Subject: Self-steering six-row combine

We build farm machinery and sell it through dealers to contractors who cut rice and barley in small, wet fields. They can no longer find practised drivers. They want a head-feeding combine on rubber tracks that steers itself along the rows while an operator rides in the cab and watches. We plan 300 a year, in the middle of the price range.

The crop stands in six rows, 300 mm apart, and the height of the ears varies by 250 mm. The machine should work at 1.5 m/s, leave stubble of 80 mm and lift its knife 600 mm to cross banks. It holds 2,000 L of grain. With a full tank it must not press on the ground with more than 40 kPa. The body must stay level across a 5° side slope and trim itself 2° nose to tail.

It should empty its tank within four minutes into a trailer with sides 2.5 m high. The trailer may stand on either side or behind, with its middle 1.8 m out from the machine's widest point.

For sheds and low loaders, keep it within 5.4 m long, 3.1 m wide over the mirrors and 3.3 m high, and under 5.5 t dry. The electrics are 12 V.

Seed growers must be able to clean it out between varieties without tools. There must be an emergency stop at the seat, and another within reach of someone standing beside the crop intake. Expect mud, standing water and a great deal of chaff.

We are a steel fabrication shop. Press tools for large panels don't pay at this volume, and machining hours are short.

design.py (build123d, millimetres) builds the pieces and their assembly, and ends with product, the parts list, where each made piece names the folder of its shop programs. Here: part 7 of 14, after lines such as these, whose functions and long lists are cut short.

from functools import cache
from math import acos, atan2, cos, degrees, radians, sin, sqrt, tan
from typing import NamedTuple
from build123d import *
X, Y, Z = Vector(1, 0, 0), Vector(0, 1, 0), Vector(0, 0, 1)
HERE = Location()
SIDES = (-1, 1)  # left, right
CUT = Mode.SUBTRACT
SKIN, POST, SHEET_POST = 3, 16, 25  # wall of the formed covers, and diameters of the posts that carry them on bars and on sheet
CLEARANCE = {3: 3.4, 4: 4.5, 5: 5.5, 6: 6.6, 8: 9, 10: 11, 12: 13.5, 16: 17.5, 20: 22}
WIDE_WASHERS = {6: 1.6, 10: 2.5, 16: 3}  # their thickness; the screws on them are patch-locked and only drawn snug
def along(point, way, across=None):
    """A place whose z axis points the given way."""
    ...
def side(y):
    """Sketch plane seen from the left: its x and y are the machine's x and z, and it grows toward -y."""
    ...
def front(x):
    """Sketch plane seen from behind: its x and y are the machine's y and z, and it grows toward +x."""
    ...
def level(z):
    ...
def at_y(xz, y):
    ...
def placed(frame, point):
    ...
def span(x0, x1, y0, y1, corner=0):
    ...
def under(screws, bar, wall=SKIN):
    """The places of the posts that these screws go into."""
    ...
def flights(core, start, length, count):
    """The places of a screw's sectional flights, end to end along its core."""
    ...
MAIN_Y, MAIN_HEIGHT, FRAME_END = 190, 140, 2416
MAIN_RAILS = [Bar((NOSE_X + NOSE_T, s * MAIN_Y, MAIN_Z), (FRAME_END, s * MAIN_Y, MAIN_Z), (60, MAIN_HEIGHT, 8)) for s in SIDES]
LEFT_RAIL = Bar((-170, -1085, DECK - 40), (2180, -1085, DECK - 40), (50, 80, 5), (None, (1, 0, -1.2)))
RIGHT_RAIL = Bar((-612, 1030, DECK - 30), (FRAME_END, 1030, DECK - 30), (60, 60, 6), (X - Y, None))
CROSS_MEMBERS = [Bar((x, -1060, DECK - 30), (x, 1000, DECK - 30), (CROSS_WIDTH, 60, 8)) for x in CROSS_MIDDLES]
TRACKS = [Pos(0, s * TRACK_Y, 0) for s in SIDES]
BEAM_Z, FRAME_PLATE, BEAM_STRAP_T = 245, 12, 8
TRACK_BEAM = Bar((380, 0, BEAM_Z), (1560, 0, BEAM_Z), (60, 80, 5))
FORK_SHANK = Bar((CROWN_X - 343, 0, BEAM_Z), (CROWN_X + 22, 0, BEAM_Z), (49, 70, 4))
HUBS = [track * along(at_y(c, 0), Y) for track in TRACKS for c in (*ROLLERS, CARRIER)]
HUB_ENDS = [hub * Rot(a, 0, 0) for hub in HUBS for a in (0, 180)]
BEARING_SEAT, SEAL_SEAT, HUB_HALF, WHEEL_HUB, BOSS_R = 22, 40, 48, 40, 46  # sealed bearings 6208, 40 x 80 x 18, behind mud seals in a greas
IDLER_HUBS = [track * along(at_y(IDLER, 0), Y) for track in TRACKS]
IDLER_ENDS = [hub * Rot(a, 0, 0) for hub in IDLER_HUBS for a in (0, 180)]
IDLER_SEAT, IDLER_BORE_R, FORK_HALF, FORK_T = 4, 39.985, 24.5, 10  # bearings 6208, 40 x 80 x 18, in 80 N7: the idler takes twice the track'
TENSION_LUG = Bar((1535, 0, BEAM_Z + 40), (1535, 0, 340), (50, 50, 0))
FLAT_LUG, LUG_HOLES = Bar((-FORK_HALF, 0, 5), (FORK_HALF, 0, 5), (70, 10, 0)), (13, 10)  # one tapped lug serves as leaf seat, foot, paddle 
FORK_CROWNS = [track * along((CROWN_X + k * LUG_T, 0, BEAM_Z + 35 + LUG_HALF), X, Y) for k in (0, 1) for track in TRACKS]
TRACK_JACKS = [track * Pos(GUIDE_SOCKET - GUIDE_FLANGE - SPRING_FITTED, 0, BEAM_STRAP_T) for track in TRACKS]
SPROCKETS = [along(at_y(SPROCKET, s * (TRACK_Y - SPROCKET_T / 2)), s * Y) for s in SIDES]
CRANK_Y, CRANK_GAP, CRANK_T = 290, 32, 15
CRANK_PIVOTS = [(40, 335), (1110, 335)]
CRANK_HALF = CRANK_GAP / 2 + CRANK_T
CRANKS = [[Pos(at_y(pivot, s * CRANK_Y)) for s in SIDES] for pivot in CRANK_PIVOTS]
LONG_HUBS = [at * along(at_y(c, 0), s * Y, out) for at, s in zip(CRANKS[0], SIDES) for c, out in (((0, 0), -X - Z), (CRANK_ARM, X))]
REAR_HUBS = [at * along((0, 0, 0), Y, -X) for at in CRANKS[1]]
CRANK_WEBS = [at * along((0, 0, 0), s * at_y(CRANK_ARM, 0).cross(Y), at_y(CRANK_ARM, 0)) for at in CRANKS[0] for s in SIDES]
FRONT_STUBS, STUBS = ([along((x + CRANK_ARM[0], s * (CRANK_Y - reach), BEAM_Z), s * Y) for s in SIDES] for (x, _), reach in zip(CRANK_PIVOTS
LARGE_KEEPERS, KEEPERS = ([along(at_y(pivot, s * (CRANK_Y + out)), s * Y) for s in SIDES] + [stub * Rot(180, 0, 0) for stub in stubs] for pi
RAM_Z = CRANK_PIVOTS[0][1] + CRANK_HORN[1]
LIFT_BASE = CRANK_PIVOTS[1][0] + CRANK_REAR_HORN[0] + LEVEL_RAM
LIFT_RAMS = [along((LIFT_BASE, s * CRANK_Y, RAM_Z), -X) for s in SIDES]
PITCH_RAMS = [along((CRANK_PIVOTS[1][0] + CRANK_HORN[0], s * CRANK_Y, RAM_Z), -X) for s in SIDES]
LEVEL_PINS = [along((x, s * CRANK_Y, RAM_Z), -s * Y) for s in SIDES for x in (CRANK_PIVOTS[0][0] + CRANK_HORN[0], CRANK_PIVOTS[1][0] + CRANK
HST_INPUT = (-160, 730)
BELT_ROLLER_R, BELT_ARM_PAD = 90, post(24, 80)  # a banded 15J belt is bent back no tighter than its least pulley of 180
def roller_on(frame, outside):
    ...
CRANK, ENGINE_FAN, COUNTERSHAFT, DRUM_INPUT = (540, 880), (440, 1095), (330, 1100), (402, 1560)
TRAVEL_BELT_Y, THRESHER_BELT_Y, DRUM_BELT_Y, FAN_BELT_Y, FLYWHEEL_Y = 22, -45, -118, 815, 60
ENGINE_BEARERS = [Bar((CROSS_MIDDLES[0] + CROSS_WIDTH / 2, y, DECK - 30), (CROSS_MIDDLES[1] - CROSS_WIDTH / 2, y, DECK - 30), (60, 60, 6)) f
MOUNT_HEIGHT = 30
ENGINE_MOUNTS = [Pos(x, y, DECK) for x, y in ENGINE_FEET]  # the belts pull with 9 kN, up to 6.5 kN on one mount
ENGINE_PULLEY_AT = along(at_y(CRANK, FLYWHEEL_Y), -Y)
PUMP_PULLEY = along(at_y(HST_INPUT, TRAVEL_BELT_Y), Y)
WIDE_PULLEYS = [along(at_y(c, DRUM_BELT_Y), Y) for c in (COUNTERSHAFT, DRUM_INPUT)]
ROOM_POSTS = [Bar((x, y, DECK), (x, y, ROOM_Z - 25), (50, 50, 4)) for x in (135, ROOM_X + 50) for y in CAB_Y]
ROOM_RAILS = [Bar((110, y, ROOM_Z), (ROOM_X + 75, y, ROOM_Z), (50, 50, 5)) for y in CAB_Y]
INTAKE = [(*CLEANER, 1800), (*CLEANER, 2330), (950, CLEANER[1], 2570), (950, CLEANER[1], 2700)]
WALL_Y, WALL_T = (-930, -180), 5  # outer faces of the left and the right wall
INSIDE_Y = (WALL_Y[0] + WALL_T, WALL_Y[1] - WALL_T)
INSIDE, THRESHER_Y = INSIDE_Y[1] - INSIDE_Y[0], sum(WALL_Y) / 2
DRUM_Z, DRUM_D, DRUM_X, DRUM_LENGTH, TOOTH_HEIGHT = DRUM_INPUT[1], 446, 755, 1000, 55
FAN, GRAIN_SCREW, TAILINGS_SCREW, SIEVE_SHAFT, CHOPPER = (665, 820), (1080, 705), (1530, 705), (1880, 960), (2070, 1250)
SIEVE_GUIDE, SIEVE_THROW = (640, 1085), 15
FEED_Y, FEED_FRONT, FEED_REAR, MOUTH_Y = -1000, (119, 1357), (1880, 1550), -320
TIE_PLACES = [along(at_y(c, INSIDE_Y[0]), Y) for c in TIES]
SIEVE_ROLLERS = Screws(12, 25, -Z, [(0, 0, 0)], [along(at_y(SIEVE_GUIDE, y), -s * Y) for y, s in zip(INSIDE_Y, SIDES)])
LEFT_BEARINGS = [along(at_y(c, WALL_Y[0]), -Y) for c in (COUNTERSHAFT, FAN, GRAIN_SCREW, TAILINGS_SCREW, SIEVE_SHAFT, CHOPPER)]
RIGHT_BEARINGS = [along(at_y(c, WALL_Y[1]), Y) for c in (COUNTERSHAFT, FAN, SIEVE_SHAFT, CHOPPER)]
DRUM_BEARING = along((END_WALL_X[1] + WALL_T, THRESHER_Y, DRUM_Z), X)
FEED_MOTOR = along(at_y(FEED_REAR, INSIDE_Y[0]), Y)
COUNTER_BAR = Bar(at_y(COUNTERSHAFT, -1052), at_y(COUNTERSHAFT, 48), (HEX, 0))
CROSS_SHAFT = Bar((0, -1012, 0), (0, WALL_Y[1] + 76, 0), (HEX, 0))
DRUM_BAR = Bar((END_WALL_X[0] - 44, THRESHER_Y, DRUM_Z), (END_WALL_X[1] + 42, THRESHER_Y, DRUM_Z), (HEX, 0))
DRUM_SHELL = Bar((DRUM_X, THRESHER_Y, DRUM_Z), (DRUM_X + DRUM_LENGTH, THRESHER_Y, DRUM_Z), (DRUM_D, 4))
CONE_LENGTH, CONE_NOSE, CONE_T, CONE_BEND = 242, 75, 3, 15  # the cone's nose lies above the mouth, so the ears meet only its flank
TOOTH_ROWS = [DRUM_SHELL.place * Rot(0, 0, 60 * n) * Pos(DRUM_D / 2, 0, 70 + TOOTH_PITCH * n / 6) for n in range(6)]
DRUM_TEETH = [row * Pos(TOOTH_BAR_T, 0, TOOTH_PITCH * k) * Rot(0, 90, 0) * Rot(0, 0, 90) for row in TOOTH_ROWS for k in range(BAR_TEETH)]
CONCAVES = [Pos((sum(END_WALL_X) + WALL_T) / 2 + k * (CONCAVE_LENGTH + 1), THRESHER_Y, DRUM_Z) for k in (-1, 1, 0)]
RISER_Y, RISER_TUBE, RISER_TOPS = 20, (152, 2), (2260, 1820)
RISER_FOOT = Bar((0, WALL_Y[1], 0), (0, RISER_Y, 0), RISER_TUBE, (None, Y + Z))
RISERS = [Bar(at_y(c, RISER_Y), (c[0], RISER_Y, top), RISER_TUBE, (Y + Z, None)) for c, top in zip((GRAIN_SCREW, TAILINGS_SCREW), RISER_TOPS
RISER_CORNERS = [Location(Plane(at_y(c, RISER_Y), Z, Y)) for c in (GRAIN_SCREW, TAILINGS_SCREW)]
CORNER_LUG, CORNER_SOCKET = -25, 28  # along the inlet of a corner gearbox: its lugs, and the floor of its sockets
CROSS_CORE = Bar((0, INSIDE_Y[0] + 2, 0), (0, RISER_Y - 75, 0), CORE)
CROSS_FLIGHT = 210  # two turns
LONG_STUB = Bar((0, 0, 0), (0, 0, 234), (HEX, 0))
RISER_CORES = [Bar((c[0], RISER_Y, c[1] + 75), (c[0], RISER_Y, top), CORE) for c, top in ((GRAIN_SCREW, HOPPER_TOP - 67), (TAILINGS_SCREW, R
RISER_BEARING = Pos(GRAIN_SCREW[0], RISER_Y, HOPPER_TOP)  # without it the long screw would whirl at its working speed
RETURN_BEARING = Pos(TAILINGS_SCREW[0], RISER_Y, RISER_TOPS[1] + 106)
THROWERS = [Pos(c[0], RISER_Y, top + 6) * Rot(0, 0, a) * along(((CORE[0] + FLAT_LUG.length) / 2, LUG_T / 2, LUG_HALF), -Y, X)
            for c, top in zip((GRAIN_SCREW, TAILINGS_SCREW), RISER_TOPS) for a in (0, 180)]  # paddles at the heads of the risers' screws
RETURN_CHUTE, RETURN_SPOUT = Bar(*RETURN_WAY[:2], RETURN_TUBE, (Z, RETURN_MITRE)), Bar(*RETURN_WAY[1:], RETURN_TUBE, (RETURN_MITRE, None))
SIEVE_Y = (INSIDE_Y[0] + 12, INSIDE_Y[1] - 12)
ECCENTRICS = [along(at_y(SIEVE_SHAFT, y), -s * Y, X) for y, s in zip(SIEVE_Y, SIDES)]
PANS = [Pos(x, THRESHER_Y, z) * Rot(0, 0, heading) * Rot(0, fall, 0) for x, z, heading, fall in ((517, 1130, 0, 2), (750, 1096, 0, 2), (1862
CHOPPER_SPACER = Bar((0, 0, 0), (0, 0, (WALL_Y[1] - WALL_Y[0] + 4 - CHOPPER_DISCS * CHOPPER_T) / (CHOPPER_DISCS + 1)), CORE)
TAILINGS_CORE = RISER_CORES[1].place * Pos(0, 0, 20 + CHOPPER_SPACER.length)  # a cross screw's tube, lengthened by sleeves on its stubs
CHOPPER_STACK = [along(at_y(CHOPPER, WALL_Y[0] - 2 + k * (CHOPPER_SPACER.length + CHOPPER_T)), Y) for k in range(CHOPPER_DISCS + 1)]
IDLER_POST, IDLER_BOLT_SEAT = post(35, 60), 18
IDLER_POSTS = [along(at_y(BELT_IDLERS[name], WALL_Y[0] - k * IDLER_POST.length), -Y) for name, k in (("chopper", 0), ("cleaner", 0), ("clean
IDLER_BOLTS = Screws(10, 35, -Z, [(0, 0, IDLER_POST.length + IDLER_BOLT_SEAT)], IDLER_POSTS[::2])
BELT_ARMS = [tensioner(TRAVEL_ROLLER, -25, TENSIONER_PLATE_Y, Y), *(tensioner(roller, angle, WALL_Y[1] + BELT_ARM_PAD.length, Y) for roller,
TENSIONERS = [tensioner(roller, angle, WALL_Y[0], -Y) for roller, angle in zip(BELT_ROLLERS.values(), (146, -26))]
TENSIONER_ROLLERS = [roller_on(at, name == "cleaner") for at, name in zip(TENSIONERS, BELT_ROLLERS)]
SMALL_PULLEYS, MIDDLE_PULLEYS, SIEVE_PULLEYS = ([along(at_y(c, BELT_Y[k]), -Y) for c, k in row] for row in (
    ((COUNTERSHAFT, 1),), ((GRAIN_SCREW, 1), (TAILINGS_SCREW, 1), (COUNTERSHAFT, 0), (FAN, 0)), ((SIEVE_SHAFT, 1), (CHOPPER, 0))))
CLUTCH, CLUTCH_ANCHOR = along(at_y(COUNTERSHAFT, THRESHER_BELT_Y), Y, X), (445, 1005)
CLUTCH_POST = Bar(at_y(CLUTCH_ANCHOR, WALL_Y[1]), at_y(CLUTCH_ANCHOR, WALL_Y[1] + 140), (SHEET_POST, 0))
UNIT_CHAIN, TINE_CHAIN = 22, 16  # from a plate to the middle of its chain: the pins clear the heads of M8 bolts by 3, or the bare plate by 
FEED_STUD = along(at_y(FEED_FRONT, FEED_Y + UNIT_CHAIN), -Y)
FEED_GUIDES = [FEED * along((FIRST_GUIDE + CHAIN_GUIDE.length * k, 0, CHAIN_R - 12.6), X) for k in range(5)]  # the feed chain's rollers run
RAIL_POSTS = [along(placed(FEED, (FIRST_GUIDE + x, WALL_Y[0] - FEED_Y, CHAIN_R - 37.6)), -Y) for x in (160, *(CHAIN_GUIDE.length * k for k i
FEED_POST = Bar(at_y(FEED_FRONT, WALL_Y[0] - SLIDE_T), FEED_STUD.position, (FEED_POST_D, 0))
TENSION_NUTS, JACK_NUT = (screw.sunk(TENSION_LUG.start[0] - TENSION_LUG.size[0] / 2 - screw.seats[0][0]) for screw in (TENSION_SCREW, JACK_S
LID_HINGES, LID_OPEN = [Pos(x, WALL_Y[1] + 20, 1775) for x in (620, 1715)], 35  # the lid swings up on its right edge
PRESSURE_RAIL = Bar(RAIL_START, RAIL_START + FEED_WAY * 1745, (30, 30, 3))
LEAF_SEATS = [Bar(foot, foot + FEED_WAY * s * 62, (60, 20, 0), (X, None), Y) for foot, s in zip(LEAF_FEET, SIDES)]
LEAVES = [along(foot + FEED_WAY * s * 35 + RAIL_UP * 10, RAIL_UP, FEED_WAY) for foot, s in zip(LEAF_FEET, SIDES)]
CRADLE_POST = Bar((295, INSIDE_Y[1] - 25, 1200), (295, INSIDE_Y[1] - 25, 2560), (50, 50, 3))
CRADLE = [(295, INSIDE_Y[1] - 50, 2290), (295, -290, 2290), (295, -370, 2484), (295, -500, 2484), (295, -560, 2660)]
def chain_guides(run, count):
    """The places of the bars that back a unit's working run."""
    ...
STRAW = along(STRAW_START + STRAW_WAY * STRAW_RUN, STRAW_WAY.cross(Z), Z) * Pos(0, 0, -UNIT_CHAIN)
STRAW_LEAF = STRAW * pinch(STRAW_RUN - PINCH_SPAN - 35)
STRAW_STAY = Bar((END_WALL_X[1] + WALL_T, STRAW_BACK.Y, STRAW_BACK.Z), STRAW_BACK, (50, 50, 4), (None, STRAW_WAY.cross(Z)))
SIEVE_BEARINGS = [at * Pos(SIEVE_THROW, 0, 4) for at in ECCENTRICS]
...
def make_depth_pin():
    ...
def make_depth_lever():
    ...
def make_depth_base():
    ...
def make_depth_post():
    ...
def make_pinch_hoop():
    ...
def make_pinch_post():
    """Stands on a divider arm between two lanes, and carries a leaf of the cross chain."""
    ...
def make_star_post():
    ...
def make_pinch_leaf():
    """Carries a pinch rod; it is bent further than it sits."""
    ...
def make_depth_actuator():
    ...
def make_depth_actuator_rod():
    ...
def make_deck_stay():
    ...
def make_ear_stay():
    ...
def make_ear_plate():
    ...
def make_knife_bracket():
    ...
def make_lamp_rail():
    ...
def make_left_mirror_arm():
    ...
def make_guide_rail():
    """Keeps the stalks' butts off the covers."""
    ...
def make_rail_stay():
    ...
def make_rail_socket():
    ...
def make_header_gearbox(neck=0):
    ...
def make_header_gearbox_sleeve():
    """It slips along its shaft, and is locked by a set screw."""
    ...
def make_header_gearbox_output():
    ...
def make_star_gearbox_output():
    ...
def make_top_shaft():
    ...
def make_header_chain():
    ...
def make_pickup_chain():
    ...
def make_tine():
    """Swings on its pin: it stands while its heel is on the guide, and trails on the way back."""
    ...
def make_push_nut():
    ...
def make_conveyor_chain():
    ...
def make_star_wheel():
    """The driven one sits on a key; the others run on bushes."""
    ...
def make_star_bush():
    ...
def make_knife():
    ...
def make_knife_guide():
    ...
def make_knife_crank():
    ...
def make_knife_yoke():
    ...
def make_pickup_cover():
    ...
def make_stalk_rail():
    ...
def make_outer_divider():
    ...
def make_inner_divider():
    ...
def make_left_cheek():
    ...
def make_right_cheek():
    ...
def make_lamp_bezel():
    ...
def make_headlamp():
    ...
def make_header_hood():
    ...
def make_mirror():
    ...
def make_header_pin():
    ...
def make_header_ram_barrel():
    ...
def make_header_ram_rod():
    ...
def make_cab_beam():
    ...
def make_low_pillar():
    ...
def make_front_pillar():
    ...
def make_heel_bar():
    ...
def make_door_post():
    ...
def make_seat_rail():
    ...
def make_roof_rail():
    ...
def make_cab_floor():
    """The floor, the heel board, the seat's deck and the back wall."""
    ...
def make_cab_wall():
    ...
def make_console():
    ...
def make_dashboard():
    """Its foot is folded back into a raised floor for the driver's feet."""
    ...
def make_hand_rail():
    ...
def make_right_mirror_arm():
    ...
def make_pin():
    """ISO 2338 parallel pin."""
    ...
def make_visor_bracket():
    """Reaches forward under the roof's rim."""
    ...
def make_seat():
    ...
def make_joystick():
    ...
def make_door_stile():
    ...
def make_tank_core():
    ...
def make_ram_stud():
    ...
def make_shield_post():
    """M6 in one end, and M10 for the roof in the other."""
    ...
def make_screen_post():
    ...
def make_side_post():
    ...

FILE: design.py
@cache
def make_air_conditioner():
    with BuildPart() as piece:
        block(-720, -480, CAB_MIDDLE - 250, CAB_MIDDLE + 250, CEILING_Z - 110, CEILING_Z, 20)
        block(-640, -580, CAB_MIDDLE - 290, CAB_MIDDLE + 290, CEILING_Z - 6, CEILING_Z)
        clearance_holes(COOLER_UNIT_BOLTS)
        bores(level(CEILING_Z), CEILING_GROMMETS[1:], 34, 6)
    return piece.part


@cache
def make_fluid_tank():
    with BuildPart() as piece:
        hollow([FLUID_CORE], FLUID_EDGE, FLUID_WALL)
        rod(SENDER, -X, 2 * FLUID_WALL, PORT_D, CUT)
        for port in TANK_PORTS:
            rod(port, Y, 2 * FLUID_WALL, PORT_D, CUT)
    return piece.part


@cache
def make_tank_strap():
    with BuildPart() as piece:
        (y0, z), (y1, _), low, high = FLUID_SECTION
        folded(front(STRAP_X - 25), [(y0 - 34, z), (y0, z), (*high, FLUID_EDGE), (*low, FLUID_EDGE), (y1, z), (y1 + 34, z)], 2, 50)
        clearance_holes(STRAP_BOLTS, FLUID_TANKS[0])
    return piece.part


@cache
def make_level_sender():
    with BuildPart() as piece:
        turn([(0, -15), (PORT_D / 2 + 0.04, -15, 2), (PORT_D / 2 + 0.04, 0), (30, 0), (30, 30, 4), (0, 30)])
    return piece.part


@cache
def make_filler_cap():
    with BuildPart() as piece:
        turn([(15, -30), (PORT_D / 2 + 0.04, -30, 2), (PORT_D / 2 + 0.04, 0), (35, 0), (35, 30, 4), (0, 30), (0, 20), (15, 20)])
    return piece.part


@cache
def make_tank_fitting():
    with BuildPart() as piece:
        turn([(15, -15), (PORT_D / 2 + 0.04, -15, 2), (PORT_D / 2 + 0.04, 0), (28, 0), (28, 6, 1), (18, 6), (18, 30, 1), (15, 30)])
    return piece.part


@cache
def make_battery():
    with BuildPart() as piece:
        block(-87, 87, -176, 176, 0, 175, 5)
        block(-60, 60, -200, 200, 0, 8)
        for s in SIDES:
            rod((60, s * 140, 170), Z, 26, 18)
        clearance_holes(BATTERY_BOLTS, Pos(*BATTERY, TRAY_Z))
    return piece.part


@cache
def make_valve_block():
    with BuildPart() as piece:
        block(-55, 55, -140, 140, 0, 130, 4)
        block(-30, 30, -175, 175, 0, 10)
        for k in range(-4, 5):
            rod((-100, 30 * k, 60), X, 200, 28)
        clearance_holes(VALVE_BOLTS, Pos(*VALVES, TRAY_Z))
    return piece.part


@cache
def make_controller():
    with BuildPart() as piece:
        electronic_unit(45)
        clearance_holes(CONTROLLER_BOLTS, CONTROLLERS[0])
    return piece.part


@cache
def make_fuse_box():
    with BuildPart() as piece:
        electronic_unit(70)
        clearance_holes(FUSE_BOLTS, Pos(*FUSES, TRAY_Z))
    return piece.part


@cache
def make_inclinometer():
    with BuildPart() as piece:
        block(-28, 28, -28, 28, 0, 26, 2)
        bores(Plane.XY, [seat[:2] for seat in TILT_SEATS], CLEARANCE[6], 30)
        for seat in TILT_SEATS:
            rod(seat, Z, 26, 12, CUT)
    return piece.part


@cache
def make_standoff():
    with BuildPart() as piece:
        hexagon(7, 0, STANDOFF)
        rod((0, 0, 0), -Z, STANDOFFS.length, STANDOFFS.size)
        tapped_holes(BOARD_SCREWS, STANDOFFS.places[0])
    return piece.part


@cache
def make_valve_driver_board():
    with BuildPart() as piece:
        plate(Plane.XY, span(-BOARD_SIZE[0] / 2, BOARD_SIZE[0] / 2, -BOARD_SIZE[1] / 2, BOARD_SIZE[1] / 2), BOARD_T)
        bores(Plane.XY, BOARD_HOLES, 4.3, 5)
    return piece.part


@cache
def make_board_cover():
    with BuildPart() as piece:
        shell(BOX_SKIN)
        bores(side(BOX_AT[1]), [(BOX_AT[0], LEAD_Z)], LEAD_SEAL_D, 200)
        clearance_holes(BOX_SCREWS)
    return piece.part


@cache
def make_box_gasket():
    with BuildPart() as piece:
        (x, y), (a, b) = BOX_AT, BOX_HALF
        for grow, mode in ((2, Mode.ADD), (-14, CUT)):
            plate(level(TRAY_Z), span(x - a - grow, x + a + grow, y - b - grow, y + b + grow, 10), BOX_GASKET, mode)
    return piece.part


@cache
def make_lead_seal():
    with BuildPart() as piece:
        r = LEAD_SEAL_D / 2
        turn([(0, -8), (r + 0.04, -8, 0.5), (r + 0.04, 0), (r + 3, 0), (r + 3, 2, 0.8), (0, 2)])
        slot(Plane.XY, (-10, 0), (10, 0), 5, 12)
    return piece.part


@cache
def make_stop_button():
    with BuildPart() as piece:
        turn([(0, 0), (16, 0), (14, 18), (20, 20), (20, 30, 4), (0, 32)])
        rod((0, 0, 0), -Z, CAB_STOP.length, CAB_STOP.size)
    return piece.part


@cache
def make_distribution_block():
    with BuildPart() as piece:
        block(-30, 30, -30, 30, 0, 35, 4)
        rod((0, 0, 0), -Z, CAB_BUS.length, CAB_BUS.size)
    return piece.part


@cache
def make_yield_sensor():
    with BuildPart() as piece:
        block(-35, 35, -45, 45, 0, 28, 4)
        block(-33, -30, -40, 40, 20, 115)
        clocked_stud(YIELD_STUD)
    return piece.part


@cache
def make_ear_sensor():
    """The depth is right while the ears touch one feeler and miss the other."""
    with BuildPart() as piece:
        block(-55, 55, -25, 25, 0, 40, 4)
        for s in SIDES:
            rod((s * 40, 0, 25), Y, 270, 4)
        clocked_stud(EAR_STUD)
    return piece.part


# ---------------------------------------------------------------- the machine


def copies(name, first, last):
    return [f"{name}-{k}" for k in range(first, last + 1)]


def joined(copy, how, others):
    return [[other, copy, how] for other in others]


def hinge(name, on, moves, at, axis, reach=None, **more):
    return {"name": name, "type": "hinge", "on": on, "moves": moves, "at": at, "axis": axis, **({"range": reach} if reach else {}), **more}


def slide(name, on, moves, at, axis, reach, **more):
    return {**hinge(name, on, moves, at, axis, reach, **more), "type": "slide"}


def way(*corners, on="chassis", frame=HERE):
    return on, [placed(frame, corner) for corner in corners]


def cable(d, *ways, finish="black rubber"):
    """A cable or hose. The corners of each way are rounded to 3.5 diameters; from one way to the next it hangs free."""
    through = []
    for body, points in ways:
        legs = [(b - a).normalized() for a, b in zip(points, points[1:])]
        through.append([body, points[0], legs[0]])
        for corner, u, v in zip(points[1:], legs, legs[1:]):
            reach = 3.5 * d * tan(radians(u.get_angle(v) / 2))
            through += [[body, corner - u * reach, u], [body, corner + v * reach, v]]
        through.append([body, points[-1], legs[-1]])
    return {"d": d, "finish": finish, "through": through}


def coil_lead(s, k):
    """From terminal k of board s, out through the cover in a bundle, to a solenoid at the front or the rear of the valve block."""
    (x, y), n = BOX_AT, k - (CHANNELS - 1) / 2
    terminal, aside, end = x + CHANNEL_PITCH * n, LEAD_PITCH * n, VALVES[0] + s * 100
    low, high, row = LEAD_Z, TRAY_Z + 60 + aside, VALVES[1] + 30 * (k - 4)
    return cable(2.4, way((terminal, y + s * 120, low), (terminal, y + s * 127, low), (x + aside, y + s * 139, low), (x + aside, y + s * (190 + aside), low),
                          (end + s * 14, y + s * (190 + aside), high), (end + s * 14, row, high), (end, row, high)))


def stroke_lead(s, barrel, x):
    """From the vehicle controller, between the main rails, to the stroke sensor of a levelling ram."""
    return cable(5, way((-260, 650, 679), (-260, 650, 715), (-260, 130, 715), (50, 130, 715), (50, s * 40, 640), (50, s * 40, 450), (x, s * 40, 450), (x, s * 100, 395)),
                 way((x, s * 220, 395), (x, s * CRANK_Y, 395), (x, s * CRANK_Y, RAM_Z - 46), on=barrel))


if __name__ == "__main__":
    assembly = Compound(children=[
        *[bar.place * make_main_rail() for bar in MAIN_RAILS],  # Main rail
        *[bar.place * make_cross_member() for bar in CROSS_MEMBERS[::2]],  # Cross member
        *[bar.place * make_cross_member() for bar in CROSS_MEMBERS[1::2]],  # Cross member
        LEFT_RAIL.place * make_left_rail(),  # Left rail-1
        RIGHT_RAIL.place * make_right_rail(),  # Right rail-1
        HERE * make_nose_plate(),  # Nose plate-1
        *[Pos(at_y(CRANK_PIVOTS[1], y)) * make_crank_hanger() for y in (20 - MAIN_Y, MAIN_Y)],  # Crank hanger
        *[Pos(at_y(CRANK_PIVOTS[0], y)) * make_crank_hanger() for y in (20 - MAIN_Y, MAIN_Y)],  # Crank hanger
        along(at_y(CRANK_PIVOTS[0], 0), Y) * make_front_crank_shaft(),  # Front crank shaft-1
        along(at_y(CRANK_PIVOTS[1], 0), Y) * make_crank_shaft(),  # Crank shaft-1
        *[Pos(LIFT_BASE, s * CRANK_Y + y, RAM_Z) * make_ram_lug() for s in SIDES for y in (-CRANK_GAP / 2, CRANK_HALF)],  # Ram lug
        *[Pos(LIFT_BASE + 105, 0, RAM_Z) * Rot(a, 0, 0) * make_ram_gusset() for a in (180, 0)],  # Ram gusset
        *[at * Location(side(y)) * make_front_crank_plate() for at in CRANKS[0] for y in (-CRANK_GAP / 2, CRANK_HALF)],  # Front crank plate
        *[at * make_crank_web() for at in CRANK_WEBS],  # Crank web
        *[at * Location(side(y)) * make_rear_crank_plate() for at in CRANKS[1] for y in (-CRANK_GAP / 2, CRANK_HALF)],  # Rear crank plate
        *[at * make_crank_hub() for at in REAR_HUBS],  # Crank hub
        *[at * make_long_hub() for at in LONG_HUBS],  # Long hub
        *[at * make_long_bush() for at in LONG_HUBS],  # Long bush
        *[at * make_crank_bush() for at in REAR_HUBS],  # Crank bush
        *[track * TRACK_BEAM.place * make_track_beam() for track in TRACKS],  # Track beam
        *[track * Pos(0, y, 0) * make_roller_plate() for track in TRACKS for y in (-30, 30 + FRAME_PLATE)],  # Roller plate
        *[at * make_roller_boss() for at in HUBS],  # Roller boss
        *[track * Pos(x, 0, BEAM_Z + z) * make_beam_strap() for track in TRACKS for x, z in ((0, -40 - BEAM_STRAP_T), (50, 40))],  # Beam strap
        *[at * make_front_stub() for at in FRONT_STUBS],  # Front stub
        *[at * make_track_stub() for at in STUBS],  # Track stub
        *[jack * TENSION_LUG.place * make_tension_lug() for jack in TRACK_JACKS],  # Tension lug
        *[at * make_track_guide() for at in TRACKS],  # Track guide
        *[at * make_roller_shaft() for at in HUBS],  # Roller shaft
        *[end * Pos(0, 0, BEARING_SEAT) * make_bearing_outer_ring() for end in HUB_ENDS],  # Bearing outer ring
        *[end * Pos(0, 0, BEARING_SEAT) * make_bearing_inner_ring() for end in HUB_ENDS],  # Bearing inner ring
        *[at * make_mud_seal() for at in HUB_ENDS],  # Mud seal
        *[end * Pos(0, 0, HUB_HALF) * make_road_wheel() for end in HUB_ENDS],  # Road wheel
        *[end * Pos(0, 0, HUB_HALF + WHEEL_HUB) * make_flange_nut() for end in HUB_ENDS],  # Flange nut M20
        *[end * Pos(0, 0, FORK_HALF + FORK_T) * make_flange_nut() for end in IDLER_ENDS],  # Flange nut M20
        *[at * make_flange_nut() for at in TENSION_NUTS],  # Flange nut M20

        *[track * FORK_SHANK.place * make_fork_shank() for track in TRACKS],  # Fork shank
        *[track * Pos(0, y, 0) * make_fork_cheek() for track in TRACKS for y in (-FORK_HALF, FORK_HALF + FORK_T)],  # Fork cheek
        *[at * FLAT_LUG.place * make_flat_lug() for at in FORK_CROWNS],  # Flat lug
        *[at * make_idler() for at in IDLER_HUBS],  # Idler
        *[at * make_idler_axle() for at in IDLER_HUBS],  # Idler axle
        *[end * Pos(0, 0, IDLER_SEAT) * make_bearing_outer_ring() for end in IDLER_ENDS],  # Bearing outer ring
        *[end * Pos(0, 0, IDLER_SEAT) * make_bearing_inner_ring() for end in IDLER_ENDS],  # Bearing inner ring
        *[end * Pos(0, 0, IDLER_SEAT + 18) * make_idler_spacer() for end in IDLER_ENDS],  # Idler spacer
        *[at * make_large_keeper() for at in LARGE_KEEPERS],  # Large keeper
        *[at * make_large_keeper() for at in KEEPERS],  # Large keeper
        *[at * make_levelling_ram_barrel() for at in LIFT_RAMS + PITCH_RAMS],  # Levelling ram barrel
        *[at * make_lift_ram_rod() for at in LIFT_RAMS],  # Lift ram rod
        *[at * make_pitch_ram_rod() for at in PITCH_RAMS],  # Pitch ram rod
        *[at * make_clevis_pin() for at in LEVEL_PINS],  # Clevis pin
        *[pin * Pos(0, 0, CRANK_HALF + WIDE_WASHERS[16]) * make_thin_nut() for pin in LEVEL_PINS],  # Thin nut M16
        *[pin * Pos(0, 0, CRANK_HALF) * make_wide_washer(16) for pin in LEVEL_PINS],  # Wide washer M16
        HERE * make_transmission(),  # Transmission-1
        *[at * make_drive_axle() for at in SPROCKETS],  # Drive axle
        along(at_y(HST_INPUT, -90), Y) * make_pump_shaft(),  # Pump shaft-1
        *[at * make_sprocket() for at in SPROCKETS],  # Sprocket
        *[at * make_rubber_track() for at in TRACKS],  # Rubber track
        *[bar.place * make_engine_bearer() for bar in ENGINE_BEARERS],  # Engine bearer
        *[bar.place * make_room_post() for bar in ROOM_POSTS],  # Room post
        *[bar.place * make_room_rail() for bar in ROOM_RAILS],  # Room rail
        HERE * make_tensioner_plate(),  # Tensioner plate-1
        *[at * make_engine_mount() for at in ENGINE_MOUNTS],  # Engine mount
        HERE * make_engine(),  # Engine-1
        ENGINE_PULLEY_AT * make_flywheel(),  # Flywheel-1
        along(at_y(ENGINE_FAN, FAN_BELT_Y), Y) * make_engine_fan(),  # Engine fan-1
        HERE * make_fan_belt(),  # Fan belt-1
        ENGINE_PULLEY_AT * make_engine_pulley(),  # Engine pulley-1
        PUMP_PULLEY * make_pump_pulley(),  # Pump pulley-1
        *[at * make_tensioner() for at in BELT_ARMS],  # Tensioner
        *[roller_on(at, outside) * make_belt_roller() for at, outside in zip(BELT_ARMS, (True, True, False))],  # Belt roller
        HERE * make_travel_belt(),  # Travel belt-1
        HERE * make_cooler_pack(),  # Cooler pack-1
        HERE * make_engine_room_lid(),  # Engine room lid-1
        HERE * make_air_cleaner(),  # Air cleaner-1
        HERE * make_exhaust_filter(),  # Exhaust filter-1
        HERE * make_intake_stack(),  # Intake stack-1
        Pos(INTAKE[-1]) * make_precleaner(),  # Precleaner-1
        HERE * make_right_wall(),  # Right wall-1
        HERE * make_front_wall(),  # Front wall-1
        HERE * make_rear_wall(),  # Rear wall-1
        *[at * make_tie_bar() for at in TIE_PLACES],  # Tie bar
        *[bar.place * make_leaf_seat() for bar in LEAF_SEATS],  # Leaf seat
        CLUTCH_POST.place * make_shield_post(),  # Shield post
        *[at * make_cam_follower() for at in SIEVE_ROLLERS.places],  # Cam follower
        *[at * make_lock_nut(12) for at in SIEVE_ROLLERS.nuts(WALL_T)],  # Lock nut M12
        HERE * make_chopper_hood(),  # Chopper hood-1
        *[Pos(at_y(c, INSIDE_Y[1])) * make_screw_trough() for c in (GRAIN_SCREW, TAILINGS_SCREW)],  # Screw trough
        *[at * make_concave() for at in CONCAVES],  # Concave
        *[Pos(at_y(c, 0)) * RISER_FOOT.place * make_riser_foot() for c in (GRAIN_SCREW, TAILINGS_SCREW)],  # Riser foot
        RISERS[0].place * make_grain_riser(),  # Grain riser-1
        RISERS[1].place * make_tailings_riser(),  # Tailings riser-1
        HERE * make_return_floor(),  # Return floor-1
        RETURN_CHUTE.place * make_return_chute(),  # Return chute-1
        RETURN_SPOUT.place * make_return_spout(),  # Return spout-1
        CRADLE_POST.place * make_cradle_post(),  # Cradle post-1
        HERE * make_cradle(),  # Cradle-1
        along(CRADLE[-1], Vector(CRADLE[-1]) - Vector(CRADLE[-2])) * make_tube_plug(),  # Tube plug
        *[at * make_riser_gearbox() for at in RISER_CORNERS],  # Riser gearbox
        *[at * along((0, 0, 0), -Z, Y) * make_riser_gearbox_socket() for at in RISER_CORNERS],  # Riser gearbox socket
        *[along(at_y(c, RISER_Y), Z) * make_riser_gearbox_socket() for c in (GRAIN_SCREW, TAILINGS_SCREW)],  # Riser gearbox socket
        *[Pos(at_y(c, 0)) * CROSS_CORE.place * make_cross_core() for c in (GRAIN_SCREW, TAILINGS_SCREW)],  # Cross core
        *[at * make_cross_flighting() for c in (GRAIN_SCREW, TAILINGS_SCREW) for at in flights(along(at_y(c, INSIDE_Y[0]), Y), 18, CROSS_FLIGHT, 4)],  # Cross flighting
        *[along(at_y(c, -1052), Y) * make_long_stub() for c in (GRAIN_SCREW, TAILINGS_SCREW)],  # Long stub
        *[along(at_y(c, RISER_Y - CORNER_SOCKET), -Y) * make_long_stub() for c in (GRAIN_SCREW, TAILINGS_SCREW)],  # Long stub
        RISER_CORES[0].place * make_tank_core(),  # Tank core
        *[at * make_cross_flighting() for at in flights(RISER_CORES[0].place, 5, CROSS_FLIGHT, 7)],  # Cross flighting
        TAILINGS_CORE * make_cross_core(),  # Cross core
        *[at * make_cross_flighting() for at in flights(RISER_CORES[1].place, -8, CROSS_FLIGHT, 5)],  # Cross flighting
        *[at * FLAT_LUG.place * make_flat_lug() for at in THROWERS],  # Flat lug
        RETURN_BEARING * Pos(0, 0, 38 - LONG_STUB.length) * make_long_stub(),  # Long stub
        *[along((c[0], RISER_Y, c[1] + CORNER_SOCKET), Z) * make_long_stub() for c in (GRAIN_SCREW, TAILINGS_SCREW)],  # Long stub
        RISER_BEARING * Pos(0, 0, 38 - LONG_STUB.length) * make_long_stub(),  # Long stub
        HERE * make_return_hood(),  # Return hood-1
        *[Pos(at_y(c, 0)) * CROSS_SHAFT.place * make_cross_shaft() for c in (FAN, CHOPPER)],  # Cross shaft
        *[along(at_y(FAN, y), Y) * make_fan_spider() for y in (INSIDE_Y[0] + 120, INSIDE_Y[1] - 124)],  # Fan spider
        *[along(at_y(FAN, INSIDE_Y[0] + 15), Y) * Rot(0, 0, a) * make_fan_blade() for a in range(0, 360, 90)],  # Fan blade
        *[Pos(0, y, 0) * make_sieve_side() for y in (SIEVE_Y[0] + 3, SIEVE_Y[1])],  # Sieve side
        *[at * Pos(SIEVE_THROW, 0, 0) * make_sieve_strap() for at in ECCENTRICS],  # Sieve strap
        *[at * make_sieve_bearing_outer_ring() for at in SIEVE_BEARINGS],  # Sieve bearing outer ring
        *[at * make_sieve_bearing_inner_ring() for at in SIEVE_BEARINGS],  # Sieve bearing inner ring
        PANS[-1] * make_grain_pan(),  # Grain pan
        *[at * make_grain_pan() for at in PANS[:-1]],  # Grain pan
        HERE * make_chaffer(),  # Chaffer-1
        HERE * make_grain_screen(),  # Grain screen-1
        *[at * Pos(SIEVE_THROW, 0, 0) * make_eccentric() for at in ECCENTRICS],  # Eccentric
        Pos(at_y(SIEVE_SHAFT, -40)) * CROSS_SHAFT.place * make_cross_shaft(),  # Cross shaft
        *[at * make_chopper_spacer() for at in CHOPPER_STACK],  # Chopper spacer
        *[at * Pos(0, 0, CHOPPER_SPACER.length) * make_chopper_disc() for at in CHOPPER_STACK[:-1]],  # Chopper disc
        COUNTER_BAR.place * make_countershaft(),  # Countershaft-1
        DRUM_SHELL.place * make_drum_shell(),  # Drum shell-1
        DRUM_SHELL.place * Pos(0, 0, CONE_T - CONE_LENGTH) * make_drum_cone(),  # Drum cone-1
        DRUM_SHELL.place * Pos(0, 0, DRUM_LENGTH - 18) * make_drum_end(),  # Drum end-1
        *[at * make_tooth_bar() for at in TOOTH_ROWS],  # Tooth bar
        *[at * make_drum_tooth() for at in DRUM_TEETH],  # Drum tooth
        HERE * make_drum_gearbox(),  # Drum gearbox-1
        along(at_y(DRUM_INPUT, THRESHER_Y + 23), Y) * make_drum_gearbox_input(),  # Drum gearbox input-1
        along((DRUM_INPUT[0] + 23, THRESHER_Y, DRUM_Z), X) * make_drum_gearbox_output(),  # Drum gearbox output-1
        DRUM_BAR.place * make_drum_shaft(),  # Drum shaft-1
        *[at * make_drum_hub() for at in DRUM_HUBS],  # Drum hub
        HERE * make_left_wall(),  # Left wall-1
        *[at * make_side_post() for at in RAIL_POSTS],  # Side post
        *[at * make_chain_guide() for at in FEED_GUIDES],  # Chain guide
        HERE * make_rail_keel(),  # Rail keel-1
        HERE * make_ear_table(),  # Ear table-1
        FEED_POST.place * make_feed_post(),  # Feed post-1
        FEED_STUD * make_roller_stud(),  # Roller stud
        *[at * make_flange_bearing() for at in [*LEFT_BEARINGS, *RIGHT_BEARINGS, DRUM_BEARING]],  # Flange bearing
        *[at * make_flange_bearing_ring() for at in [*LEFT_BEARINGS, *RIGHT_BEARINGS, DRUM_BEARING]],  # Flange bearing ring
        FEED_MOTOR * make_work_motor(),  # Work motor
        FEED_MOTOR * make_work_motor_shaft(),  # Work motor shaft
        FEED_MOTOR * Pos(0, 0, FEED_Y - 8 - INSIDE_Y[0]) * make_short_stub(),  # Short stub
        along(at_y(FEED_REAR, FEED_Y - 4), Y) * make_chain_sprocket(),  # Chain sprocket
        STRAW_STAY.place * make_straw_stay(),  # Straw stay-1
        STRAW * make_straw_plate(),  # Straw plate-1
        *[STRAW * at * make_chain_guide() for at in chain_guides(-1, 1)],  # Chain guide
        STRAW_LEAF * PINCH_TAB * FLAT_LUG.place * make_flat_lug(),  # Flat lug
        STRAW_POST * make_screen_post(),  # Screen post
        FEED_STUD * Pos(0, 0, UNIT_CHAIN) * make_chain_roller(),  # Chain roller
        HERE * make_feed_chain(),  # Feed chain-1
        *[at * make_small_pulley() for at in SMALL_PULLEYS],  # Small pulley
        *[at * make_middle_pulley() for at in MIDDLE_PULLEYS],  # Middle pulley
        *[at * make_sieve_pulley() for at in SIEVE_PULLEYS],  # Sieve pulley
        *[at * make_wide_pulley() for at in WIDE_PULLEYS],  # Wide pulley
        CLUTCH * make_clutch_pulley(),  # Clutch pulley-1
        CLUTCH * make_clutch_coil(),  # Clutch coil-1
        *[at * Pos(0, 0, -BELT_ARM_PAD.length) * make_belt_arm_pad() for at in BELT_ARMS[1:]],  # Belt arm pad
        *[at * make_tensioner() for at in TENSIONERS],  # Tensioner
        *[at * make_tensioner_roller() for at in TENSIONER_ROLLERS],  # Tensioner roller
        *[at * make_idler_post() for at in IDLER_POSTS],  # Idler post
        *[at * make_belt_idler_hub() for at in IDLER_BOLTS.sunk(IDLER_BOLT_SEAT)],  # Belt idler hub
        *[at * make_belt_idler() for at in IDLER_BOLTS.sunk(IDLER_BOLT_SEAT)],  # Belt idler
        *[at * make_bolt(10, 35) for at in IDLER_BOLTS.places],  # Bolt M10x35
        *[at * make_leaf_spring() for at in LEAVES],  # Leaf spring
        PRESSURE_RAIL.place * make_pressure_rail(),  # Pressure rail-1
        HERE * make_cleaner_belt(),  # Cleaner belt-1
        HERE * make_chopper_belt(),  # Chopper belt-1
        HERE * make_drum_belt(),  # Drum belt-1
        HERE * make_thresher_belt(),  # Thresher belt-1
        HERE * make_lid(),  # Lid-1
        *[at * make_lid_hinge() for at in LID_HINGES],  # Lid hinge
        *[at * make_lid_hinge_leaf() for at in LID_HINGES],  # Lid hinge leaf
        *[Pos(0, y, 0) * make_header_post() for y in (PIVOT_PIN.start.Y + PIVOT_POST_T, PIVOT_PIN.end.Y)],  # Header post
        *[Pos(HEADER_RAM_FOOT + Y * y) * make_ram_ear() for y in (-CRANK_GAP / 2, CRANK_HALF)],  # Ram ear
        HEADER * TOE_BEAM.place * make_toe_beam(),  # Toe beam-1
        HEADER * SPINE.place * make_spine(),  # Spine-1
        HEADER * PIVOT_TUBE.place * make_pivot_tube(),  # Pivot tube-1
        *[at * make_crank_hub() for at in PIVOT_HUBS],  # Crank hub
        *[HEADER * along(HEADER_EYE + Y * y, SPINE_BACK, SPINE_WAY) * make_ram_ear() for y in (-CRANK_GAP / 2, CRANK_HALF)],  # Ram ear
        HEADER * make_left_header_side(),  # Left header side-1
        HEADER * make_right_header_side(),  # Right header side-1
        *[at * make_divider_arm() for at in DIVIDERS],  # Divider arm
        *[at * make_divider_shoe() for at in DIVIDERS],  # Divider shoe
        KNIFE * make_ledger(),  # Ledger-1
        HEADER * TOP_BEAM.place * make_top_beam(),  # Top beam-1
        *[at * make_case_back() for at in CASES],  # Case back
        *[at * make_tine_guide() for at in TINE_GUIDES[:-1]],  # Tine guide
        *[at * make_case_post() for at in under(CASE_SCREWS, CASE_POST, CASE_T)],  # Case post
        *[at * make_lamp_rail() for at in CASE_STAYS],  # Lamp rail
        *[at * make_screen_post() for at in CASE_TIES],  # Screen post
        CONVEYOR_DECK * make_conveyor_deck(),  # Conveyor deck
        STARS[-1] * make_deck_bracket(),  # Deck bracket-1
        CONVEYOR_DECK * CONVEYOR_RAIL * make_roof_rail(),  # Roof rail
        *[HEADER * Pos(0, y, 0) * DECK_STAY.place * make_deck_stay() for y in (-760, 300)],  # Deck stay
        EAR_STAY.place * make_ear_stay(),  # Ear stay-1
        EAR_CASE * make_ear_plate(),  # Ear plate-1
        KNIFE_DRIVE * make_knife_bracket(),  # Knife bracket-1
        *[at * make_shield_post() for at in under(LEFT_CHEEK_SCREWS, SHIELD_POST) + under(RIGHT_CHEEK_SCREWS, SHIELD_POST)],  # Shield post
        *[at * make_lamp_rail() for at in LAMP_RAILS],  # Lamp rail
        *[at * make_case_post() for at in BEZEL_LAMPS.nuts(SKIN)],  # Case post
        *[at * make_screen_post() for at in under(HOOD_SCREWS, SCREEN_POST)],  # Screen post
        HOOD * make_left_mirror_arm(),  # Left mirror arm-1
        HEADER * RAIL_SOCKET.place * make_rail_socket(),  # Rail socket-1
        HEADER * make_guide_rail(),  # Guide rail-1
        HEADER * RAIL_STAY.place * make_rail_stay(),  # Rail stay-1
        HEADER * along(RAIL_FOOT, Y) * make_idler_post(),  # Idler post
        *[at * make_bolt(10, 20) for at in RAIL_FOOT_BOLT.places],  # Bolt M10x20
        *[at * make_set_screw(8, 12) for at in RAIL_SCREW.places],  # Set screw M8x12
        *[at * make_crank_bush() for at in PIVOT_HUBS],  # Crank bush
        *[at * make_lead_seal() for at in HEADER_GROMMETS],  # Lead seal
        HEADER * along(at_y(INDICATOR_LEAD, HEADER_Y - HEADER_HALF), Y) * make_lead_seal(),  # Lead seal
        *[at * along(DIVIDER_ARM[-1], -X) * make_tube_plug() for at in DIVIDERS],  # Tube plug
        *[at * make_roller_stud() for at in ALL_STUDS],  # Roller stud
        *[HEADER_OUTPUTS[name] * make_header_gearbox() for name in GEARBOXES["Header"][1]],  # Header gearbox
        *[SLEEVES[name] * make_header_gearbox_sleeve() for name in GEARBOXES["Header"][1]],  # Header gearbox sleeve
        *[HEADER_OUTPUTS[name] * make_header_gearbox_output() for name in GEARBOXES["Header"][1]],  # Header gearbox output

        STARS[-1] * make_header_gearbox(STAR_NECK),  # Star gearbox
        SLEEVES["star 6"] * make_header_gearbox_sleeve(),  # Header gearbox sleeve
        STARS[-1] * make_star_gearbox_output(),  # Star gearbox output
        KNIFE_DRIVE * make_header_gearbox(),  # Knife gearbox
        SLEEVES["knife crank"] * make_header_gearbox_sleeve(),  # Header gearbox sleeve
        KNIFE_DRIVE * Rot(0, 0, 90) * make_header_gearbox_output(),  # Header gearbox output
        *[at * Pos(0, 0, TINE_CHAIN - 4) * make_chain_sprocket() for at in (*CASES, EAR_CASE * Rot(0, 0, 90))],  # Chain sprocket
        *[HEADER * along(at_y(c, HEADER_CHAIN_Y - 4), Y) * make_chain_sprocket() for c in (LOW_SHAFT, TOP_SHAFT)],  # Chain sprocket
        HEADER * LOW_BAR.place * make_countershaft(),  # Countershaft
        HEADER * TOP_BAR.place * make_top_shaft(),  # Top shaft-1
        HEADER_MOTOR * make_work_motor(),  # Work motor
        HEADER_MOTOR * make_work_motor_shaft(),  # Work motor shaft
        HEADER * make_header_chain(),  # Header chain-1
        *[at * make_chain_roller() for at in ALL_ROLLERS],  # Chain roller
        *[at * make_pickup_chain() for at in [*CASES, EAR_CASE]],  # Pickup chain
        *[at * make_tine() for at in TINES],  # Tine
        *[at * Pos(0, 0, TINE_T + 0.1) * make_push_nut() for at in TINES],  # Push nut
        *[at * make_conveyor_chain() for at in CONVEYORS],  # Conveyor chain
        STARS[-1] * Pos(0, 0, STAR_Z - STAR_T / 2) * make_star_wheel(),  # Star wheel
        *[at * make_wide_washer(16) for at in STAR_WHEEL_BOLT.sunk(WIDE_WASHERS[16])],  # Wide washer M16
        *[at * make_bolt(16, 45) for at in STAR_WHEEL_BOLT.places],  # Bolt M16x45
        *[at * STAR_POST.place * make_star_post() for at in STARS[:-1]],  # Star post
        *[at * make_star_wheel() for at in IDLE_STARS],  # Star wheel
        *[at * make_star_bush() for at in STAR_BOLTS.nuts(0)],  # Star bush
        *[at * make_bolt(12, 45) for at in STAR_BOLTS.places],  # Bolt M12x45
        *[CONVEYOR_DECK * at * make_chain_guide() for at in chain_guides(-1, 3)],  # Chain guide
        *[at * make_pinch_post() for at in PINCH_POSTS],  # Pinch post
        *[at * make_pinch_leaf() for at in PINCH_LEAVES],  # Pinch leaf
        HEADER * DEPTH_POST.place * make_depth_post(),  # Depth post
        DEPTH * make_depth_base(),  # Depth base-1
        DEPTH_HUB * make_crank_hub(),  # Crank hub
        DEPTH_HUB * make_crank_bush(),  # Crank bush
        DEPTH_UNIT * make_conveyor_deck(),  # Conveyor deck
        DEPTH_UNIT * CONVEYOR_RAIL * make_roof_rail(),  # Roof rail
        *[DEPTH_UNIT * at * make_chain_guide() for at in chain_guides(-1, 3)],  # Chain guide
        DEPTH * DEPTH_PIN.place * make_depth_pin(),  # Depth pin-1
        DEPTH * make_depth_lever(),  # Depth lever-1
        DEPTH * make_pinch_hoop(),  # Pinch hoop-1
        DEPTH_UNIT * PINCH_RAIL.place * make_door_stile(),  # Door stile
        DEPTH_KEEPER * make_large_keeper(),  # Large keeper
        *[at * make_bolt(16, 45) for at in DEPTH_BOLT.places],  # Bolt M16x45
        *[at * make_ram_stud() for at in DEPTH_STUDS],  # Ram stud
        ACTUATOR * make_depth_actuator(),  # Depth actuator-1
        ACTUATOR * make_depth_actuator_rod(),  # Depth actuator rod-1
        *[at * Pos(0, 0, 38) * make_wide_washer(16) for at in DEPTH_STUDS],  # Wide washer M16
        *[at * Pos(0, 0, 41) * make_thin_nut() for at in DEPTH_STUDS],  # Thin nut M16
        KNIFE * make_knife(),  # Knife-1
        *[at * Pos(0, 0, -8) * make_knife_guide() for at in KNIFE_BOLTS.places],  # Knife guide
        KNIFE_CRANK_AT * make_knife_crank(),  # Knife crank-1
        *[at * make_cam_follower() for at in KNIFE_ROLLER.places],  # Cam follower
        KNIFE * make_knife_yoke(),  # Knife yoke-1
        *[at * make_pickup_cover() for at in CASES[::2]],  # Pickup cover
        *[at * make_stalk_rail() for at in CASES[::2]],  # Stalk rail
        *[at * make_outer_divider() for at in DIVIDERS[::6]],  # Outer divider
        *[at * make_inner_divider() for at in DIVIDERS[2:5:2]],  # Inner divider
        *[at * make_inner_divider() for at in DIVIDERS[1::2]],  # Inner divider
        HEADER * make_left_cheek(),  # Left cheek-1
        HEADER * make_right_cheek(),  # Right cheek-1
        *[at * make_lamp_bezel() for at in BEZEL_FRAMES],  # Lamp bezel
        *[at * make_headlamp() for at in BEZEL_LAMPS.sunk(-FLOOR_GAIN)],  # Headlamp
        HOOD * make_header_hood(),  # Header hood-1
        HOOD * along(MIRROR_ARM[3], Vector(MIRROR_ARM[3]) - Vector(MIRROR_ARM[2]), Y) * Rot(0, 0, -90) * make_mirror(),  # Mirror
        PIVOT_PIN.place * make_header_pin(),  # Header pin-1
        *[at * make_large_keeper() for at in PIVOT_KEEPERS],  # Large keeper
        HEADER_RAM * make_header_ram_barrel(),  # Header ram barrel-1
        HEADER_RAM * make_header_ram_rod(),  # Header ram rod-1
        *[at * make_clevis_pin() for at in HEADER_RAM_PINS],  # Clevis pin
        *[pin * Pos(0, 0, CRANK_HALF + WIDE_WASHERS[16]) * make_thin_nut() for pin in HEADER_RAM_PINS],  # Thin nut M16
        *[pin * Pos(0, 0, CRANK_HALF) * make_wide_washer(16) for pin in HEADER_RAM_PINS],  # Wide washer M16
        CAB_RAIL * make_room_post(),  # Room post
        *[at * make_fork_shank() for at in CAB_LEGS],  # Fork shank
        CAB_BEARER * make_cab_beam(),  # Cab beam
        *[at * Pos(0, 0, -50 - MOUNT_HEIGHT) * make_rubber_mount() for at in CAB_BOLTS.places],  # Rubber mount
        *[at * SILL * make_low_pillar() for at in CAB_SIDES],  # Low pillar
        CAB_BEAMS[0] * make_cab_beam(),  # Cab beam
        *[at * make_cab_beam() for at in CAB_BEAMS[1:]],  # Cab beam
        *[at * LOW_PILLAR.place * make_low_pillar() for at in CAB_SIDES],  # Low pillar
        *[at * PILLAR.place * make_front_pillar() for at in CAB_SIDES],  # Front pillar
        *[at * HEEL_BAR.place * make_heel_bar() for at in CAB_SIDES],  # Heel bar
        CAB_SIDES[0] * DOOR_POST.place * make_door_post(),  # Door post
        CAB_SIDES[1] * DOOR_POST.place * make_door_post(),  # Door post
        *[at * SEAT_RAIL.place * make_seat_rail() for at in CAB_SIDES],  # Seat rail
        *[at * BACK_PILLAR.place * make_roof_rail() for at in CAB_SIDES],  # Roof rail
        *[at * ROOF_RAIL.place * make_roof_rail() for at in CAB_SIDES],  # Roof rail
        HERE * make_cab_floor(),  # Cab floor-1
        HERE * make_cab_wall(),  # Cab wall-1
        HERE * make_console(),  # Console-1
        HERE * make_dashboard(),  # Dashboard-1
        STRIKER * make_pin(),  # Pin
        HERE * make_hand_rail(),  # Hand rail-1
        HERE * make_right_mirror_arm(),  # Right mirror arm-1
        *[at * make_case_post() for at in under(NOSE_SCREWS, CASE_POST)],  # Case post
        *[at * make_shield_post() for at in ROOF_SCREWS.nuts(SKIN)],  # Shield post
        *[at * make_shield_post() for at in ANTENNAS.nuts(SKIN)],  # Shield post
        *[Pos(0, y + 5, 0) * make_visor_bracket() for _, y, _ in VISOR_LAMPS.seats],  # Visor bracket
        *[at * make_idler_post() for at in under(VISOR_LAMPS, IDLER_POST)],  # Idler post
        *[at * make_lead_seal() for at in [Pos(*CAB_GROMMET, FLOOR_Z + PANEL_T), along(at_y(CONSOLE_GROMMET, CONSOLE_Y), Y)]],  # Lead seal
        HERE * make_seat(),  # Seat-1
        *[at * make_joystick() for at in CONTROLS.places],  # Joystick
